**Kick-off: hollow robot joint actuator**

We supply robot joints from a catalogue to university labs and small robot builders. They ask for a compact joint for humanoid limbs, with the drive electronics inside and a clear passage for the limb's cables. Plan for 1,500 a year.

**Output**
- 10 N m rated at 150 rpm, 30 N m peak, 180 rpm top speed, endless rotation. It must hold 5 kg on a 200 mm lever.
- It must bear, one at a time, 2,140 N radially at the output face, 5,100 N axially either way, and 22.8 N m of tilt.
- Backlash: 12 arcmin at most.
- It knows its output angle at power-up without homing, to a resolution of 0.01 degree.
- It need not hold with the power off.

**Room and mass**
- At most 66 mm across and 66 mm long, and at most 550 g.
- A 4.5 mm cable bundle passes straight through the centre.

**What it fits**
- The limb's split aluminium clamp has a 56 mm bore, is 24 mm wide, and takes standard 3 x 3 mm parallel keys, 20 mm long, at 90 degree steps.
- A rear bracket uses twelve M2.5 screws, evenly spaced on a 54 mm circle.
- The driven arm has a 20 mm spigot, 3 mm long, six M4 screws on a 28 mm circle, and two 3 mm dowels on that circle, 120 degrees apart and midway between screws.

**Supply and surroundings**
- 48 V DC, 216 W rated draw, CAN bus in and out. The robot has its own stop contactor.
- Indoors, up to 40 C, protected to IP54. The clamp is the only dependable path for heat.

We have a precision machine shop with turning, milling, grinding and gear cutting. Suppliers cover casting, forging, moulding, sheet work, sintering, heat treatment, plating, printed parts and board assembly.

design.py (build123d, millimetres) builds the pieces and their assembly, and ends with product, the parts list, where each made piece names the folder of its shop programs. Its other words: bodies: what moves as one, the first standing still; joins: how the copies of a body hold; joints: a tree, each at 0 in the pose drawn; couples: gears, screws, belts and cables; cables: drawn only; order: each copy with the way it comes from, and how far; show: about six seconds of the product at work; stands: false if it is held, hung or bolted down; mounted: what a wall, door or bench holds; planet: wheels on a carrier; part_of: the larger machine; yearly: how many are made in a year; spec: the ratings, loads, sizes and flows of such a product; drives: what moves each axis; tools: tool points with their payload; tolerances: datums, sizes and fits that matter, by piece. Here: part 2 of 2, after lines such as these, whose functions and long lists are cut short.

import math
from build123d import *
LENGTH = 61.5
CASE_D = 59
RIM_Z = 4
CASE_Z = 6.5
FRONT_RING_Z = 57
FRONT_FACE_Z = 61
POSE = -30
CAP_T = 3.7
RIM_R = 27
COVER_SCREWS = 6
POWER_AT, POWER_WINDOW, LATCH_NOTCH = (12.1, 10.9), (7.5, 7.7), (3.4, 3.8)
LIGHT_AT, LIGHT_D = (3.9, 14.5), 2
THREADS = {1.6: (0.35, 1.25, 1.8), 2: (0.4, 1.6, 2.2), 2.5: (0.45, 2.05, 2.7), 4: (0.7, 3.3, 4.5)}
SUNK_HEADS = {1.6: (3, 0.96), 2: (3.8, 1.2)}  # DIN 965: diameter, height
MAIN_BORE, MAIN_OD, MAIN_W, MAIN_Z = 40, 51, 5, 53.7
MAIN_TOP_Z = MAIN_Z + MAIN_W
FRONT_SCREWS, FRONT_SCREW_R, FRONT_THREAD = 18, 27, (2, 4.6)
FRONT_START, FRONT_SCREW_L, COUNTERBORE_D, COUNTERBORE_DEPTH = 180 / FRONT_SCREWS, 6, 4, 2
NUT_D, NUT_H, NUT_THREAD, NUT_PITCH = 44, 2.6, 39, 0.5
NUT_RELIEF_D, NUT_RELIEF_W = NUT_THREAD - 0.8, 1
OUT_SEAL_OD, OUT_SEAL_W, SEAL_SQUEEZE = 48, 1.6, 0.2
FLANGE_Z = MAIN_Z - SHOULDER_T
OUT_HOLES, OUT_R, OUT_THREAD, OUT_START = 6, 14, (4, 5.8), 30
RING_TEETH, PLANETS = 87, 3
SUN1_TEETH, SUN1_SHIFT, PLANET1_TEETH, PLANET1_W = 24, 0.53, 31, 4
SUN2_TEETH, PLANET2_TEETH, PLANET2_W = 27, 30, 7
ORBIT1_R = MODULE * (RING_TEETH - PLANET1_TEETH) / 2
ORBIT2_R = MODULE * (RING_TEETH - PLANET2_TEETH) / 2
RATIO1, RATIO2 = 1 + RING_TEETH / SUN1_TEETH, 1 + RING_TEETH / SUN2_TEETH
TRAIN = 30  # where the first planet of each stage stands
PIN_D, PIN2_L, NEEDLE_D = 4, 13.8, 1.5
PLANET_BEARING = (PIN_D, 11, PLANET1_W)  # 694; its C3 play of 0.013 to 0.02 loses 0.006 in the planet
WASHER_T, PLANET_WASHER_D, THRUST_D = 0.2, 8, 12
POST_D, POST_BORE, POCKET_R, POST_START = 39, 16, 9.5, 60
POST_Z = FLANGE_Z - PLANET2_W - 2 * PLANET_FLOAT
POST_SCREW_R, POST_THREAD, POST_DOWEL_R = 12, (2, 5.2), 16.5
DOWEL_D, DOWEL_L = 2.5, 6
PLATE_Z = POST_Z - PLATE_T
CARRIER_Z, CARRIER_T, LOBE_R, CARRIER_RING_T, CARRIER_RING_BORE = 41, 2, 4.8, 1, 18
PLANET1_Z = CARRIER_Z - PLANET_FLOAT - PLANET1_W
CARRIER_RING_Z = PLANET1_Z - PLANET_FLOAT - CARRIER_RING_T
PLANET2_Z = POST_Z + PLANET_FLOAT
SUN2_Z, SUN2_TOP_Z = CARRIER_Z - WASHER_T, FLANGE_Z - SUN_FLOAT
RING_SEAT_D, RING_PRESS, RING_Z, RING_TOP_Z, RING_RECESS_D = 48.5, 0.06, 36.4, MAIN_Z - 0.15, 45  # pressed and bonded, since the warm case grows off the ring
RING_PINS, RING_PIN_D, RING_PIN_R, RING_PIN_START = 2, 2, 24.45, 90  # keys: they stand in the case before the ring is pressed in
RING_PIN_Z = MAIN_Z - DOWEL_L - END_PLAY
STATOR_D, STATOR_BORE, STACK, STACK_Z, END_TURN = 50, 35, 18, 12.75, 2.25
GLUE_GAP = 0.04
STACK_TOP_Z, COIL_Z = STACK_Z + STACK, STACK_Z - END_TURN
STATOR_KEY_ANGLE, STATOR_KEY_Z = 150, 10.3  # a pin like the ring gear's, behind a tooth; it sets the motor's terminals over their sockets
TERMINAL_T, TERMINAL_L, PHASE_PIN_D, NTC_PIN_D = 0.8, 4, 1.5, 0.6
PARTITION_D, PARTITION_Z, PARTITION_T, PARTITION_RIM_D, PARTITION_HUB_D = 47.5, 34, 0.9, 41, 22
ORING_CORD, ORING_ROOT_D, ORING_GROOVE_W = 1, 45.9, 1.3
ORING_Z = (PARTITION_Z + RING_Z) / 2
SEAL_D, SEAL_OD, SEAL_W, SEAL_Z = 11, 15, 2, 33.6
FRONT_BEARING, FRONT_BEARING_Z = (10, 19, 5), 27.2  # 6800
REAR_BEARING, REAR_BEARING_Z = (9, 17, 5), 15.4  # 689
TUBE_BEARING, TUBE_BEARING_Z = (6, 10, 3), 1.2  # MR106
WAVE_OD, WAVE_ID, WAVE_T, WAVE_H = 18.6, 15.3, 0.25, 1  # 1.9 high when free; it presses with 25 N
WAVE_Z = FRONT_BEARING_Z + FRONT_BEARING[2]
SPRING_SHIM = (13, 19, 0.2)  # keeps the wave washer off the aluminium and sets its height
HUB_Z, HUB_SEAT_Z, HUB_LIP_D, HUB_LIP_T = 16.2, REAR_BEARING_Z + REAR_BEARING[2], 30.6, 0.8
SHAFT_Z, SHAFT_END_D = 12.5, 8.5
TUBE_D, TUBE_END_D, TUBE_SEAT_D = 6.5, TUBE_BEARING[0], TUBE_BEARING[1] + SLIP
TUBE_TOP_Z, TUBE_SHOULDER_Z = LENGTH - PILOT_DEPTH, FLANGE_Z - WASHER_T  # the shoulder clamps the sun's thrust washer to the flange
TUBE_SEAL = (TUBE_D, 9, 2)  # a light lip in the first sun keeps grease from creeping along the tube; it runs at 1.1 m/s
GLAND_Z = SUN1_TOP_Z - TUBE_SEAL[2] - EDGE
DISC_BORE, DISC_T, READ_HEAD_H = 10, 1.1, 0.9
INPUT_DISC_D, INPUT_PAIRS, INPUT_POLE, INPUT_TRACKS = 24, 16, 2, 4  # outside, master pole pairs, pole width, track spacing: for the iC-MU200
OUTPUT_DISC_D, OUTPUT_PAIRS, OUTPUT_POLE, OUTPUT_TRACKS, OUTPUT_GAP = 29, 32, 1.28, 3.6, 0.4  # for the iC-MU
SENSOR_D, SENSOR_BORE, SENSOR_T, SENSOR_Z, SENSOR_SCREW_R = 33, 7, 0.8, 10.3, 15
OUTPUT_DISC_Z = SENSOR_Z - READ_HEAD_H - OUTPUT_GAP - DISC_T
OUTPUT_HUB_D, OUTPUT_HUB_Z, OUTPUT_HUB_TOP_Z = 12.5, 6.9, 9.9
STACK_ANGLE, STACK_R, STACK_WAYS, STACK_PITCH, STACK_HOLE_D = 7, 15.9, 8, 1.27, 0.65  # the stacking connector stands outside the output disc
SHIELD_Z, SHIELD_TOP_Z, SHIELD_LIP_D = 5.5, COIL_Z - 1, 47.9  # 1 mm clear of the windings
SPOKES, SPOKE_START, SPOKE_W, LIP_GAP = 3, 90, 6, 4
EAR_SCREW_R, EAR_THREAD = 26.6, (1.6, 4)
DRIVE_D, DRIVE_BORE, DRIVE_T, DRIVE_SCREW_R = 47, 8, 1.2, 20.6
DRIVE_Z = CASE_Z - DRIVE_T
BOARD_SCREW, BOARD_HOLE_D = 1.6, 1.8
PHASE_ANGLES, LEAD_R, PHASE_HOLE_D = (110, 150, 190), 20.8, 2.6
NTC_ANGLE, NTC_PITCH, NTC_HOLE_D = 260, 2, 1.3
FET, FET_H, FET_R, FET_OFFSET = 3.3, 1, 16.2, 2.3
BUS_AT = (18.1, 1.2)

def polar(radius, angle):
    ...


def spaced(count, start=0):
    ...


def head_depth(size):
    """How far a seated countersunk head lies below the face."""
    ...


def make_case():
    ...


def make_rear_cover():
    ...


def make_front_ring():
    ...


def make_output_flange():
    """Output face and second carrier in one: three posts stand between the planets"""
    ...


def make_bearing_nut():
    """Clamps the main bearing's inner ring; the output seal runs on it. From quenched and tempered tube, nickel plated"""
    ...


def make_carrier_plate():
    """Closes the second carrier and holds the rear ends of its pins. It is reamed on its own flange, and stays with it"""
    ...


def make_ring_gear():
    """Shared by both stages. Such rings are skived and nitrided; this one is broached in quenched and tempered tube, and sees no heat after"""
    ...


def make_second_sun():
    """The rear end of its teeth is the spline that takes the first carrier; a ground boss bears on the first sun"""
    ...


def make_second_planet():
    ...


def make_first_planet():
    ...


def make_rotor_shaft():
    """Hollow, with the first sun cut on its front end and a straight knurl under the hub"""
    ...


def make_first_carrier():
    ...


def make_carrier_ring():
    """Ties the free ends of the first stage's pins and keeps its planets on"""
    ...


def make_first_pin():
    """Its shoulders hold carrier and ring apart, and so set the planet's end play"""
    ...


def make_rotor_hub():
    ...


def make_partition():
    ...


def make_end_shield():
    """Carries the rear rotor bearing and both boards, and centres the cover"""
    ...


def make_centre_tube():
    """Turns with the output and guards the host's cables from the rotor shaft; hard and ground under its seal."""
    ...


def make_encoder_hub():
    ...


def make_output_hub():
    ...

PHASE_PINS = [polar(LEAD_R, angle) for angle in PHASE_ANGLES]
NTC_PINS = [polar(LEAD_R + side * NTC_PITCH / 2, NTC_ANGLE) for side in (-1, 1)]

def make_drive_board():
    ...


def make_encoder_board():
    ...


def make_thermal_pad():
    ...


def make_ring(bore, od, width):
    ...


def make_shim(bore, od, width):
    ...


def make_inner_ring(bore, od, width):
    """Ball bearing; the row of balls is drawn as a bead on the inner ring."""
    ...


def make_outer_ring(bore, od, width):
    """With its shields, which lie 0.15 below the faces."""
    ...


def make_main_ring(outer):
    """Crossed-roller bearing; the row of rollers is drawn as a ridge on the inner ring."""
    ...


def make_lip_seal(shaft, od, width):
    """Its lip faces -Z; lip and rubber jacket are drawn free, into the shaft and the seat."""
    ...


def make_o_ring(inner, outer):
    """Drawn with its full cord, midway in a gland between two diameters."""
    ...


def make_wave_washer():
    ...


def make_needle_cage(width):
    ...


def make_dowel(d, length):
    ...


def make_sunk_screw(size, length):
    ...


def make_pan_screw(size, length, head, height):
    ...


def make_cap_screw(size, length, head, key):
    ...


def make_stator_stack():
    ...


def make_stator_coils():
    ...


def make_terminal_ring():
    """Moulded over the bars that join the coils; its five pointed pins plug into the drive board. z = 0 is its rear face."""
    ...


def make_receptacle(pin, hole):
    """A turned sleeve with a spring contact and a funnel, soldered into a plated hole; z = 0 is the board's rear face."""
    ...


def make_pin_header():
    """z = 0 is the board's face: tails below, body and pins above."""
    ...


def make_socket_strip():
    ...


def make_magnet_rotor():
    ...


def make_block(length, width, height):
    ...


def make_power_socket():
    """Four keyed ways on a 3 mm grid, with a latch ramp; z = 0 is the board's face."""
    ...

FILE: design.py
def make_shroud(length, width, height, wall):
    """A small plug housing, open on top, with a key in one corner."""
    with BuildPart() as shroud:
        with BuildSketch():
            Rectangle(length, width)
        extrude(amount=height)
        with BuildSketch(Plane.XY.offset(height)) as mouth:
            Rectangle(length - 2 * wall, width - 2 * wall)
            chamfer(mouth.vertices().sort_by_distance((length, width, 0))[0], 0.1 * width)
        extrude(amount=0.8 - height, mode=Mode.SUBTRACT)
    return shroud.part


def at(z, angle=0, radius=0):
    """A place on the axis, or at a radius from it, turned to an angle."""
    return Rot(0, 0, POSE + angle) * Pos(radius, 0, z)


def spot(z, xy):
    return at(z) * Pos(*xy)


def point(z, angle=0, radius=0):
    return [*polar(radius, POSE + angle), z]


FLIP = Rot(180, 0, 0)
ORBITS, POSTS = spaced(PLANETS, TRAIN), spaced(PLANETS, TRAIN + POST_START)

if __name__ == "__main__":
    first_planet, second_planet = make_first_planet(), make_second_planet()
    planet_outer, planet_inner, cage = make_outer_ring(*PLANET_BEARING), make_inner_ring(*PLANET_BEARING), make_needle_cage(PLANET2_W)
    first_pin, second_pin = make_first_pin(), make_dowel(PIN_D, PIN2_L)
    dowel, ring_pin = make_dowel(DOWEL_D, DOWEL_L), make_dowel(RING_PIN_D, DOWEL_L)
    planet_washer = make_ring(PIN_D + 0.05, PLANET_WASHER_D, WASHER_T)
    cover_screw, front_screw, ear_screw = make_sunk_screw(2, 6), make_cap_screw(FRONT_THREAD[0], FRONT_SCREW_L, 3.8, 1.5), make_sunk_screw(1.6, 5)
    drive_screw, sensor_screw = make_pan_screw(BOARD_SCREW, 4, 3.2, 1.3), make_pan_screw(BOARD_SCREW, 2, 2.8, 0.8)
    phase_socket, ntc_socket = make_receptacle(PHASE_PIN_D, PHASE_HOLE_D), make_receptacle(NTC_PIN_D, NTC_HOLE_D)
    mosfet = make_block(FET, FET, FET_H)
    assembly = Compound(children=[
        at(CASE_Z) * make_case(),  # Case-1
        at(0) * make_rear_cover(),  # Rear cover-1
        at(FRONT_RING_Z) * make_front_ring(),  # Front ring-1
        *[at(RIM_Z, a, RIM_R) * FLIP * cover_screw for a in spaced(COVER_SCREWS)],  # Cover screw
        *[at(FRONT_FACE_Z - COUNTERBORE_DEPTH, a, FRONT_SCREW_R) * front_screw for a in spaced(FRONT_SCREWS, FRONT_START)],  # Front screw
        at(MAIN_TOP_Z) * make_lip_seal(NUT_D, OUT_SEAL_OD, OUT_SEAL_W),  # Output seal-1
        at(MAIN_Z) * make_main_ring(outer=True),  # Main bearing outer-1
        at(MAIN_Z) * make_main_ring(outer=False),  # Main bearing inner-1
        at(POST_Z, TRAIN) * make_output_flange(),  # Output flange-1
        at(MAIN_TOP_Z) * make_bearing_nut(),  # Bearing nut-1
        at(PLATE_Z, TRAIN) * make_carrier_plate(),  # Carrier plate-1
        *[at(PLATE_Z, a, POST_SCREW_R) * FLIP * cover_screw for a in POSTS],  # Carrier screw
        *[at(PLATE_Z, a, POST_DOWEL_R) * dowel for a in POSTS],  # Carrier dowel
        at(TUBE_BEARING_Z) * make_centre_tube(),  # Centre tube-1
        *[at(PLATE_Z, a, ORBIT2_R) * second_pin for a in ORBITS],  # Second pin
        *[at(PLANET2_Z, a, ORBIT2_R) * second_planet for a in ORBITS],  # Second planet
        *[at(PLANET2_Z, a, ORBIT2_R) * cage for a in ORBITS],  # Needle cage
        at(SUN2_Z, TRAIN + 180 / SUN2_TEETH) * make_second_sun(),  # Second sun-1
        at(CARRIER_Z, TRAIN) * make_first_carrier(),  # First carrier-1
        at(CARRIER_RING_Z, TRAIN) * make_carrier_ring(),  # Carrier ring-1
        *[at(CARRIER_RING_Z, a, ORBIT1_R) * first_pin for a in ORBITS],  # First pin
        *[at(PLANET1_Z, a, ORBIT1_R) * first_planet for a in ORBITS],  # First planet
        *[at(PLANET1_Z, a, ORBIT1_R) * planet_outer for a in ORBITS],  # Planet bearing outer
        *[at(PLANET1_Z, a, ORBIT1_R) * planet_inner for a in ORBITS],  # Planet bearing inner
        *[at(z, a, ORBIT1_R) * planet_washer for z in (CARRIER_Z - WASHER_T, CARRIER_RING_Z + CARRIER_RING_T) for a in ORBITS],  # Planet washer
        *[at(z, a, ORBIT2_R) * planet_washer for z in (FLANGE_Z - WASHER_T, POST_Z) for a in ORBITS],  # Planet washer
        at(TUBE_SHOULDER_Z) * make_shim(TUBE_END_D + 0.05, THRUST_D, WASHER_T),  # Sun washer-1
        at(RING_Z, TRAIN) * make_ring_gear(),  # Ring gear-1
        *[at(RING_PIN_Z, a, RING_PIN_R) * ring_pin for a in spaced(RING_PINS, TRAIN + RING_PIN_START)],  # Ring pin
        at(FRONT_BEARING_Z) * make_partition(),  # Partition-1
        at(ORING_Z) * make_o_ring(ORING_ROOT_D, PARTITION_D),  # O-ring-1
        at(GLAND_Z + TUBE_SEAL[2]) * FLIP * make_lip_seal(*TUBE_SEAL),  # Tube seal-1
        at(SEAL_Z + SEAL_W) * FLIP * make_lip_seal(SEAL_D, SEAL_OD, SEAL_W),  # Shaft seal-1
        at(WAVE_Z) * make_wave_washer(),  # Wave washer-1
        at(WAVE_Z + WAVE_H) * make_shim(*SPRING_SHIM),  # Spring shim-1
        at(FRONT_BEARING_Z) * make_outer_ring(*FRONT_BEARING),  # Front bearing outer-1
        at(FRONT_BEARING_Z) * make_inner_ring(*FRONT_BEARING),  # Front bearing inner-1
        at(REAR_BEARING_Z) * make_outer_ring(*REAR_BEARING),  # Rear bearing outer-1
        at(REAR_BEARING_Z) * make_inner_ring(*REAR_BEARING),  # Rear bearing inner-1
        at(TUBE_BEARING_Z) * make_outer_ring(*TUBE_BEARING),  # Tube bearing outer-1
        at(TUBE_BEARING_Z) * make_inner_ring(*TUBE_BEARING),  # Tube bearing inner-1
        at(SHAFT_Z, TRAIN) * make_rotor_shaft(),  # Rotor shaft-1
        at(HUB_Z) * make_rotor_hub(),  # Rotor hub-1
        at(STACK_Z) * make_magnet_rotor(),  # Magnet rotor-1
        at(STACK_Z) * make_stator_stack(),  # Stator stack-1
        at(STACK_Z) * make_stator_coils(),  # Stator coils-1
        at(COIL_Z - TERMINAL_T) * make_terminal_ring(),  # Terminal ring-1
        at(COIL_Z, NTC_ANGLE, LEAD_R) * make_block(2, 1.25, 0.9),  # Thermistor-1
        at(STATOR_KEY_Z, STATOR_KEY_ANGLE, STATOR_D / 2) * ring_pin,  # Stator pin-1
        at(SHIELD_Z) * make_end_shield(),  # End shield-1
        *[at(CASE_Z + head_depth(EAR_THREAD[0]), a, EAR_SCREW_R) * FLIP * ear_screw for a in spaced(SPOKES, SPOKE_START)],  # Shield screw
        at(SHAFT_Z) * make_encoder_hub(),  # Encoder hub-1
        at(SHAFT_Z) * make_ring(DISC_BORE, INPUT_DISC_D, DISC_T),  # Input magnet-1
        at(OUTPUT_HUB_Z) * make_output_hub(),  # Output hub-1
        at(OUTPUT_DISC_Z) * make_ring(DISC_BORE, OUTPUT_DISC_D, DISC_T),  # Output magnet-1
        at(SENSOR_Z) * make_encoder_board(),  # Encoder board-1
        *[at(SENSOR_Z, a, SENSOR_SCREW_R) * FLIP * sensor_screw for a in spaced(SPOKES, SPOKE_START)],  # Encoder board screw
        at(SENSOR_Z, STACK_ANGLE, STACK_R) * FLIP * make_pin_header(),  # Stacking header-1
        at(CASE_Z, STACK_ANGLE, STACK_R) * make_socket_strip(),  # Stacking socket-1
        *[spot(DRIVE_Z, xy) * phase_socket for xy in PHASE_PINS],  # Phase socket
        *[spot(DRIVE_Z, xy) * ntc_socket for xy in NTC_PINS],  # Thermistor socket
        at(DRIVE_Z) * make_drive_board(),  # Drive board-1
        *[at(DRIVE_Z, a, DRIVE_SCREW_R) * FLIP * drive_screw for a in spaced(SPOKES, SPOKE_START)],  # Drive board screw
        *[at(DRIVE_Z, a, FET_R) * Pos(0, side * FET_OFFSET) * FLIP * mosfet for a in PHASE_ANGLES for side in (1, -1)],  # MOSFET
        spot(DRIVE_Z, POWER_AT) * FLIP * make_power_socket(),  # Power socket-1
        spot(DRIVE_Z, BUS_AT) * FLIP * make_shroud(2.9, 6, 4.2, 0.45),  # Bus socket-1
        at(CAP_T) * make_thermal_pad(),  # Thermal pad-1
        spot(0.2, LIGHT_AT) * make_dowel(LIGHT_D - GLUE_GAP, 4),  # Light pipe-1
    ])


def copies(name, numbers):
    return [f"{name}-{k}" for k in (range(1, numbers + 1) if isinstance(numbers, int) else numbers)]


def made(folder, material, finish, **more):
    return {"folder": folder, "material": material, "finish": finish, **more}


def bought(name, material, finish, grams, **more):
    return {"bought": name, "material": material, "finish": finish, "grams": grams, **more}


def thread(male, d, pitch, start, end):
    return [{"male": male, "d": d, "pitch": pitch, "from": [0, 0, start], "to": [0, 0, end]}]


def sunk_screw(size, length, grams):
    return bought(f"countersunk cross-recess screw DIN 965 M{size} x {length}", "steel 8.8", "blackened steel", grams,
                  threads=thread(True, size, THREADS[size][0], -SUNK_HEADS[size][1], -length))


def fit(d, z, size):
    return {"features": [{"at": [d / 2, 0, z], "size": size}]}


def put(names, way, travel):
    return {"put": [names] if isinstance(names, str) else names, "from": way, "travel": travel}


UP, DOWN = [0, 0, 1], [0, 0, -1]
BLACK = "#2b2b2d anodised aluminium"
MOTOR = "frameless torque motor 50 x 18, bore 29, 48 V, 0.675 N m, 2.025 N m peak, 207 W, with pin terminals"
MAIN_BEARING = "crossed roller bearing 40 x 51 x 5, 2.74 kN"
EACH = range(1, PLANETS + 1)
MOTOR_SOCKETS = copies("Phase socket", len(PHASE_PINS)) + copies("Thermistor socket", len(NTC_PINS))

product = {
    "name": "Hollow planetary joint actuator",
    "yearly": 1500,
    "pieces": {
        "Case": made("case", "aluminium 7075-T6", BLACK),
        "Rear cover": made("rear_cover", "aluminium 6061-T6", BLACK),
        "Front ring": made("front_ring", "aluminium 7075-T6", BLACK),
        "Output flange": made("output_flange", "aluminium 7075-T6", BLACK, threads=thread(True, NUT_THREAD, NUT_PITCH, LENGTH - POST_Z, MAIN_TOP_Z - 0.1 + NUT_RELIEF_W - POST_Z)),
        "Bearing nut": made("bearing_nut", "alloy steel 42CrMo4", "nickel", threads=thread(False, NUT_THREAD, NUT_PITCH, 0, NUT_H)),
        "Carrier plate": made("carrier_plate", "aluminium 7075-T6", "aluminium"),
        "Ring gear": made("ring_gear", "alloy steel 42CrMo4", "steel"),
        "Second sun": made("second_sun", "nitriding steel 31CrMoV9", "steel"),
        "Second planet": made("second_planet", "nitriding steel 31CrMoV9", "steel"),
        "First planet": made("first_planet", "nitriding steel 31CrMoV9", "steel"),
        "First carrier": made("first_carrier", "alloy steel 42CrMo4", "steel"),
        "Carrier ring": made("carrier_ring", "alloy steel 42CrMo4", "steel"),
        "First pin": made("first_pin", "alloy steel 42CrMo4", "ground steel"),
        "Rotor shaft": made("rotor_shaft", "nitriding steel 31CrMoV9", "steel"),
        "Rotor hub": made("rotor_hub", "aluminium 7075-T6", "aluminium"),
        "Partition": made("partition", "aluminium 6061-T6", "aluminium"),
        "End shield": made("end_shield", "aluminium 6061-T6", BLACK),
        "Centre tube": made("centre_tube", "stainless steel 420", "blackened steel"),
        "Encoder hub": made("encoder_hub", "aluminium 7075-T6", "aluminium"),
        "Output hub": made("output_hub", "aluminium 7075-T6", "aluminium"),
        "Drive board": made("drive_board", "FR4", "green"),
        "Encoder board": made("encoder_board", "FR4", "green"),
        "Thermal pad": made("thermal_pad", "silicone", "light blue rubber"),
        "Stator stack": bought(MOTOR, "laminated silicon steel", "steel", 81),
        "Stator coils": bought(MOTOR, "copper, potted", "copper", 37),
        "Terminal ring": bought(MOTOR, "PPS with copper bars and pins", "beige plastic", 1.2),
        "Magnet rotor": bought(MOTOR, "steel ring with neodymium magnets", "nickel", 32.6),
        "Main bearing outer": bought(MAIN_BEARING, "bearing steel", "ground steel", 13),
        "Main bearing inner": bought(MAIN_BEARING, "bearing steel", "ground steel", 14),
        "Front bearing outer": bought("ball bearing 6800-2Z, 10 x 19 x 5", "bearing steel", "ground steel", 3.5),
        "Front bearing inner": bought("ball bearing 6800-2Z, 10 x 19 x 5", "bearing steel", "ground steel", 1.8),
        "Rear bearing outer": bought("ball bearing 689-2Z, 9 x 17 x 5", "bearing steel", "ground steel", 2.9),
        "Rear bearing inner": bought("ball bearing 689-2Z, 9 x 17 x 5", "bearing steel", "ground steel", 1.5),
        "Tube bearing outer": bought("ball bearing MR106-2RS, 6 x 10 x 3", "bearing steel", "ground steel", 0.45),
        "Tube bearing inner": bought("ball bearing MR106-2RS, 6 x 10 x 3", "bearing steel", "ground steel", 0.25),
        "Planet bearing outer": bought("ball bearing 694-2Z C3, 4 x 11 x 4", "bearing steel", "ground steel", 1.2),
        "Planet bearing inner": bought("ball bearing 694-2Z C3, 4 x 11 x 4", "bearing steel", "ground steel", 0.5),
        "Needle cage": bought("needle roller bearing cage K 4 x 7 x 7", "bearing steel", "ground steel", 0.6),
        "Second pin": bought("hardened needle roller NRB 4 x 13.8 G2, DIN 5402-3, 60 HRC", "bearing steel", "ground steel", 1.35),
        "Carrier dowel": bought("hardened dowel pin 2.5 m6 x 6, steel, ISO 8734", "hardened steel", "ground steel", 0.23),
        "Ring pin": bought("hardened dowel pin 2 m6 x 6, steel, ISO 8734", "hardened steel", "ground steel", 0.15),
        "Stator pin": bought("hardened dowel pin 2 m6 x 6, steel, ISO 8734", "hardened steel", "ground steel", 0.15),
        "Planet washer": bought("hardened shim washer DIN 988 4 x 8 x 0.2", "spring steel", "bright steel", 0.06),
        "Sun washer": bought("hardened shim washer DIN 988 6 x 12 x 0.2", "spring steel", "bright steel", 0.13),
        "Wave washer": bought("wave spring washer for bearing 626, 18.6 x 15.3 x 0.25, 25 N", "spring steel", "bright steel", 0.17, flexible=True),
        "Spring shim": bought("hardened shim washer DIN 988 13 x 19 x 0.2", "spring steel", "bright steel", 0.22),
        # The three lip seals are thinner than DIN 3760 and are ordered to size
        "Output seal": bought("rotary shaft seal 44 x 48 x 1.6, nbr", "rubber NBR", "black rubber", 0.4),
        "Shaft seal": bought("rotary shaft seal 11 x 15 x 2, fkm", "rubber FKM", "black rubber", 0.2),
        "Tube seal": bought("rotary shaft seal 6.5 x 9 x 2, springless, fkm", "rubber FKM", "black rubber", 0.07),
        "O-ring": bought("ORING 45x1", "rubber NBR", "black rubber", 0.14),
        # The steel back of each disc and its fine poles keep its field off the other's read head
        "Input magnet": bought("nonius encoder disc 24 x 10 x 1.1, 16 and 15 pole pairs of 2 mm poles, for iC-MU200", "ferrite rubber on steel", "dark grey", 2.4),
        "Output magnet": bought("nonius encoder disc 29 x 10 x 1.1, 32 and 31 pole pairs of 1.28 mm poles, for iC-MU", "ferrite rubber on steel", "dark grey", 3.8),
        "Thermistor": bought("NTC thermistor 10k, 0805", "ceramic", "black plastic", 0.01),
        "MOSFET": bought("MOSFET CSD19537Q3, 100 V 50 A, 3.3 x 3.3", "epoxy", "black plastic", 0.03),
        "Power socket": bought("keyed latching board socket, 4 ways, 3 mm pitch, 8.5 A a way", "PA6", "dark grey plastic", 0.6),
        "Bus socket": bought("board socket JST BM04B-SRSS, 4 ways, 1 mm pitch", "PA6", "black plastic", 0.1),
        "Stacking socket": bought("socket strip 1 x 8, 1.27 mm pitch, surface mount, 2.2 high", "PA6", "black plastic", 0.1),
        "Stacking header": bought("pin header 1 x 8, 1.27 mm pitch", "PA6", "black plastic", 0.1),
        "Phase socket": bought("pin receptacle for a 1.5 mm pin, open at both ends, 15 A", "brass", "gold", 0.12),
        "Thermistor socket": bought("pin receptacle for a 0.6 mm pin, open at both ends", "brass", "gold", 0.04),
        "Light pipe": bought("light pipe 2 x 4, smoked", "PC", "#3a3a3c plastic", 0.02),
        "Cover screw": sunk_screw(2, 6, 0.16),
        "Carrier screw": sunk_screw(2, 6, 0.16),
        "Front screw": {"bought": f"ISO4762 M{FRONT_THREAD[0]}x{FRONT_SCREW_L}", "finish": "blackened steel"},  # class 12.9
        "Shield screw": sunk_screw(1.6, 5, 0.09),
        "Drive board screw": {"bought": "ISO7045 M1.6x4"},
        "Encoder board screw": bought("low pan-head cross-recess screw JCIS 10-70 M1.6 x 2", "steel 8.8", "zinc steel", 0.06,
                                      threads=thread(True, BOARD_SCREW, THREADS[BOARD_SCREW][0], 0, -2)),
    },
    "bodies": {
        "case": ["Case-1"],
        "output": ["Output flange-1", "Bearing nut-1", "Main bearing inner-1", "Carrier plate-1", "Centre tube-1", "Output hub-1", "Output magnet-1", "Tube bearing inner-1",
                   *copies("Carrier screw", PLANETS), *copies("Carrier dowel", PLANETS), *copies("Second pin", PLANETS), *copies("Planet washer", range(7, 13)), "Sun washer-1"],
        "first carrier": ["First carrier-1", "Second sun-1", "Carrier ring-1", *copies("First pin", PLANETS), *copies("Planet bearing inner", PLANETS), *copies("Planet washer", 6)],
        "rotor": ["Rotor shaft-1", "Tube seal-1", "Rotor hub-1", "Magnet rotor-1", "Front bearing inner-1", "Rear bearing inner-1", "Encoder hub-1", "Input magnet-1"],
        **{f"first planet {k}": [f"First planet-{k}", f"Planet bearing outer-{k}"] for k in EACH},
        **{f"second planet {k}": [f"Second planet-{k}", f"Needle cage-{k}"] for k in EACH},
    },
    # Every screw goes in with thread locker, and so does the bearing nut.
    # The ring gear is pressed in wet with a retaining compound for 175 C, which bonds its seat and beds both keys; what is pushed up is wiped off the bearing's shoulder
    "joins": [
        ["Bearing nut-1", "Output flange-1", "glue"], *[[key, "Ring gear-1", "glue"] for key in copies("Ring pin", RING_PINS)],
        ["Stator stack-1", "Case-1", "glue"], ["Stator pin-1", "Stator stack-1", "glue"], ["Magnet rotor-1", "Rotor hub-1", "glue"],
        ["Rotor hub-1", "Rotor shaft-1", "press"], ["Front bearing inner-1", "Rotor shaft-1", "press"], ["Rear bearing inner-1", "Rotor shaft-1", "press"],
        ["Encoder hub-1", "Rotor shaft-1", "press"], ["Input magnet-1", "Encoder hub-1", "glue"], ["Output hub-1", "Centre tube-1", "press"], ["Output magnet-1", "Output hub-1", "glue"],
        ["Shaft seal-1", "Partition-1", "press"], ["Tube seal-1", "Rotor shaft-1", "press"], ["Output seal-1", "Front ring-1", "press"], ["Ring gear-1", "Case-1", "press"],
        ["Second sun-1", "First carrier-1", "press"], ["Centre tube-1", "Output flange-1", "press"],
        ["Tube bearing outer-1", "Rear cover-1", "glue"], ["Light pipe-1", "Rear cover-1", "glue"], ["Thermal pad-1", "Rear cover-1", "glue"],
        *[[f"First pin-{k}", piece, "press"] for k in EACH for piece in ("First carrier-1", "Carrier ring-1")],
        *[[f"Planet bearing outer-{k}", f"First planet-{k}", "press"] for k in EACH],
        *[[f"{pin}-{k}", piece, "press"] for k in EACH for pin in ("Second pin", "Carrier dowel") for piece in ("Output flange-1", "Carrier plate-1")],
        *[[part, "Drive board-1", "solder"] for part in (*copies("MOSFET", 6), *MOTOR_SOCKETS, "Power socket-1", "Bus socket-1", "Stacking socket-1")],
        ["Stacking header-1", "Encoder board-1", "solder"], ["Thermistor-1", "Terminal ring-1", "solder"],
    ],
    # The plate is screwed to its flange, and the six pin and dowel holes are drilled and reamed through both; the pair is marked and kept together
    "tolerances": {
        "together": [["Output flange", "Carrier plate"]],
        "Case": fit(RING_SEAT_D, POST_Z - CASE_Z, "H6"), "Ring gear": fit(RING_SEAT_D + RING_PRESS, POST_Z - RING_Z, "h5"), "Encoder hub": fit(SHAFT_END_D, DISC_T, "H7"),
    },
    "joints": [
        {"name": "output", "type": "hinge", "on": "case", "moves": "output", "at": point(MAIN_Z + MAIN_W / 2), "axis": UP},
        {"name": "first carrier", "type": "hinge", "on": "case", "moves": "first carrier", "at": point(CARRIER_Z), "axis": UP},
        {"name": "rotor", "type": "hinge", "on": "case", "moves": "rotor", "at": point(FRONT_BEARING_Z), "axis": UP},
        *[{"name": f"{stage} planet {k}", "type": "hinge", "on": carrier, "moves": f"{stage} planet {k}", "at": point(z, angle, radius), "axis": UP}
          for stage, carrier, z, radius in (("first", "first carrier", PLANET1_Z + PLANET1_W / 2, ORBIT1_R), ("second", "output", PLANET2_Z + PLANET2_W / 2, ORBIT2_R))
          for k, angle in zip(EACH, ORBITS)],
    ],
    "couples": [
        *[{"follows": f"second planet {k}", "drive": "output", "ratio": -RING_TEETH / PLANET2_TEETH, "between": [f"Second planet-{k}", "Ring gear-1"], "planet": True} for k in EACH],
        {"follows": "first carrier", "drive": "output", "ratio": RATIO2, "between": ["Second sun-1", "Second planet-1"], "planet": True},
        *[{"follows": f"first planet {k}", "drive": "first carrier", "ratio": -RING_TEETH / PLANET1_TEETH, "between": [f"First planet-{k}", "Ring gear-1"], "planet": True} for k in EACH],
        {"follows": "rotor", "drive": "first carrier", "ratio": RATIO1, "between": ["Rotor shaft-1", "First planet-1"], "planet": True},
    ],
    # 0.675 N m (2.025 peak) x 19.53 x 0.85 = 11.2 N m (33.6 peak); the drive holds the output to 10 (30). Rated torque is held to 150 rpm: 2,929 rpm and 184 W at the motor, 157 W out.
    # 180 rpm (3,515 at the motor) is the peak speed. The case sheds its heat into the host's clamp
    "drives": [{"joint": "output", "by": ["Stator stack-1", "Magnet rotor-1"], "rated": 10, "peak": 30, "speed": 1080, "brake": False}],
    # The unit has no payload of its own: 5 kg is what its rated torque holds on the host's 200 mm lever
    "tools": [{"on": "Output flange-1", "at": point(LENGTH), "payload_kg": 5}],
    # 48 V rail: from the host's fuse and precharged stop contactor through the power socket, two ways a pole, 4.5 A rated, 13.5 A peak.
    #   The lead branches to the next joint outside, so the socket carries this joint only. Every part on this rail bears 100 V; the surge diode clamps at 87.
    #   Braking feeds the host's battery or clamp; if the rail reaches 58 V, the controller shorts the windings, which then take the energy.
    #   When the supply is cut, stored charge holds the three lower MOSFETs on, which shorts the windings too.
    # 12 V rail: 100 V step-down converter, 0.13 A; the gate driver and the 5 V converter.
    # 5 V rail: 0.22 A; both encoders, through the stacking connector, and the 3.3 V regulator.
    # 3.3 V rail: 0.1 A; controller, memory, CAN transceiver.
    # Motor: three MOSFET half bridges and three 15 A sockets that take its pins, 4.7 A rated, 14 A peak.
    # Winding thermistor: two more pins and sockets, to an analogue input. CAN in and out: the bus socket.
    # The case is earthed through the host's screws in the rear rim, whose threads are masked from the anodising.
    # No brake and no fan. The host's stop button opens the contactor and so cuts the drive. All that is inside plugs together without a wire.
    "cables": [],
    "order": [
        {"put": ["Case-1"]},
        {"group": "stator", "steps": [
            {"put": ["Stator stack-1", "Stator coils-1", "Terminal ring-1"]}, put("Thermistor-1", point(0, NTC_ANGLE, 1), 6), put("Stator pin-1", DOWN, 6)]},
        put("@stator", DOWN, 30),
        {"group": "rotor", "steps": [
            {"put": ["Partition-1"]}, put("O-ring-1", UP, 5), put("Shaft seal-1", DOWN, 10), put("Rotor shaft-1", UP, 27), put("Spring shim-1", DOWN, 22),
            put("Wave washer-1", DOWN, 22), put(["Front bearing outer-1", "Front bearing inner-1"], DOWN, 22), put("Rotor hub-1", DOWN, 22), put("Magnet rotor-1", DOWN, 22),
            put(["Rear bearing outer-1", "Rear bearing inner-1"], DOWN, 10), put("Tube seal-1", UP, 5)]},
        put("@rotor", UP, 47),
        put(copies("Ring pin", RING_PINS), UP, 12),
        put("Ring gear-1", UP, 25),
        put("End shield-1", DOWN, 18),
        put(copies("Shield screw", SPOKES), DOWN, 8),
        *[{"group": f"planet {k}", "steps": [{"put": [f"First planet-{k}"]}, put([f"Planet bearing outer-{k}", f"Planet bearing inner-{k}"], DOWN, 5)]} for k in EACH],

        {"group": "first stage", "steps": [
            {"put": ["First carrier-1"]}, put("Second sun-1", UP, 5), put(copies("First pin", PLANETS), DOWN, 6), put(copies("Planet washer", PLANETS), DOWN, 8),
            *[put(f"@planet {k}", DOWN, 8) for k in EACH], put(copies("Planet washer", range(4, 7)), DOWN, 4),
            put("Carrier ring-1", DOWN, 4)]},
        put("@first stage", UP, 25),
        {"group": "tube", "steps": [{"put": ["Centre tube-1"]}, put("Sun washer-1", UP, 8)]},
        {"group": "output stage", "steps": [
            {"put": ["Output flange-1"]}, put(["Main bearing outer-1", "Main bearing inner-1"], UP, 10), put("Bearing nut-1", UP, 5),
            put(copies("Second pin", PLANETS), DOWN, 15), put(copies("Carrier dowel", PLANETS), DOWN, 8), put(copies("Planet washer", range(7, 10)), DOWN, 12),
            put(copies("Needle cage", PLANETS), DOWN, 12), put(copies("Second planet", PLANETS), DOWN, 12), put(copies("Planet washer", range(10, 13)), DOWN, 4),
            put("Carrier plate-1", DOWN, 4), put(copies("Carrier screw", PLANETS), DOWN, 8), put("@tube", DOWN, 18)]},
        put("@output stage", UP, 60),
        {"group": "front ring", "steps": [{"put": ["Front ring-1"]}, put("Output seal-1", DOWN, 5)]},
        put("@front ring", UP, 8),
        put(copies("Front screw", FRONT_SCREWS), UP, 10),
        {"group": "input encoder", "steps": [{"put": ["Encoder hub-1"]}, put("Input magnet-1", DOWN, 4)]},
        put("@input encoder", DOWN, 16),
        {"group": "encoder board", "steps": [{"put": ["Encoder board-1"]}, put("Stacking header-1", DOWN, 4)]},
        put("@encoder board", DOWN, 12),
        put(copies("Encoder board screw", SPOKES), DOWN, 12),
        {"group": "output encoder", "steps": [{"put": ["Output hub-1"]}, put("Output magnet-1", DOWN, 4)]},
        put("@output encoder", DOWN, 12),
        {"group": "drive", "steps": [
            {"put": ["Drive board-1"]}, put(["Stacking socket-1", *MOTOR_SOCKETS], UP, 4), put([*copies("MOSFET", 6), "Bus socket-1", "Power socket-1"], DOWN, 5)]},
        put("@drive", DOWN, 10),
        put(copies("Drive board screw", SPOKES), DOWN, 8),
        {"group": "cover", "steps": [{"put": ["Rear cover-1"]}, put(["Tube bearing outer-1", "Tube bearing inner-1"], UP, 7), put("Light pipe-1", UP, 8), put("Thermal pad-1", UP, 5)]},
        put("@cover", DOWN, 10),
        put(copies("Cover screw", COVER_SCREWS), DOWN, 12),
    ],
    "show": [{"move": {"output": 90}, "seconds": 1.2}, {"move": {"output": -90}, "seconds": 1.8}, {"move": {"output": 360}, "seconds": 3}],
    "stands": False,
    "mounted": ["Case-1"],
    "part_of": "humanoid robot limb",
    "spec": {
        "size": [CASE_D, CASE_D, LENGTH], "grams": 515, "volts": 48, "watts": 216, "ip": 54,
        "loads": [{"joint": "output", "newton_metres": 30},
                  *[{"on": "Output flange-1", "newtons": newtons, "way": way, "at": point(LENGTH)} for newtons, way in ((2140, [1, 0, 0]), (5100, UP), (5100, DOWN))],
                  {"on": "Output flange-1", "newtons": 1630, "way": UP, "at": point(LENGTH, 0, OUT_R)}],  # 22.8 N m of tilt
    },
}
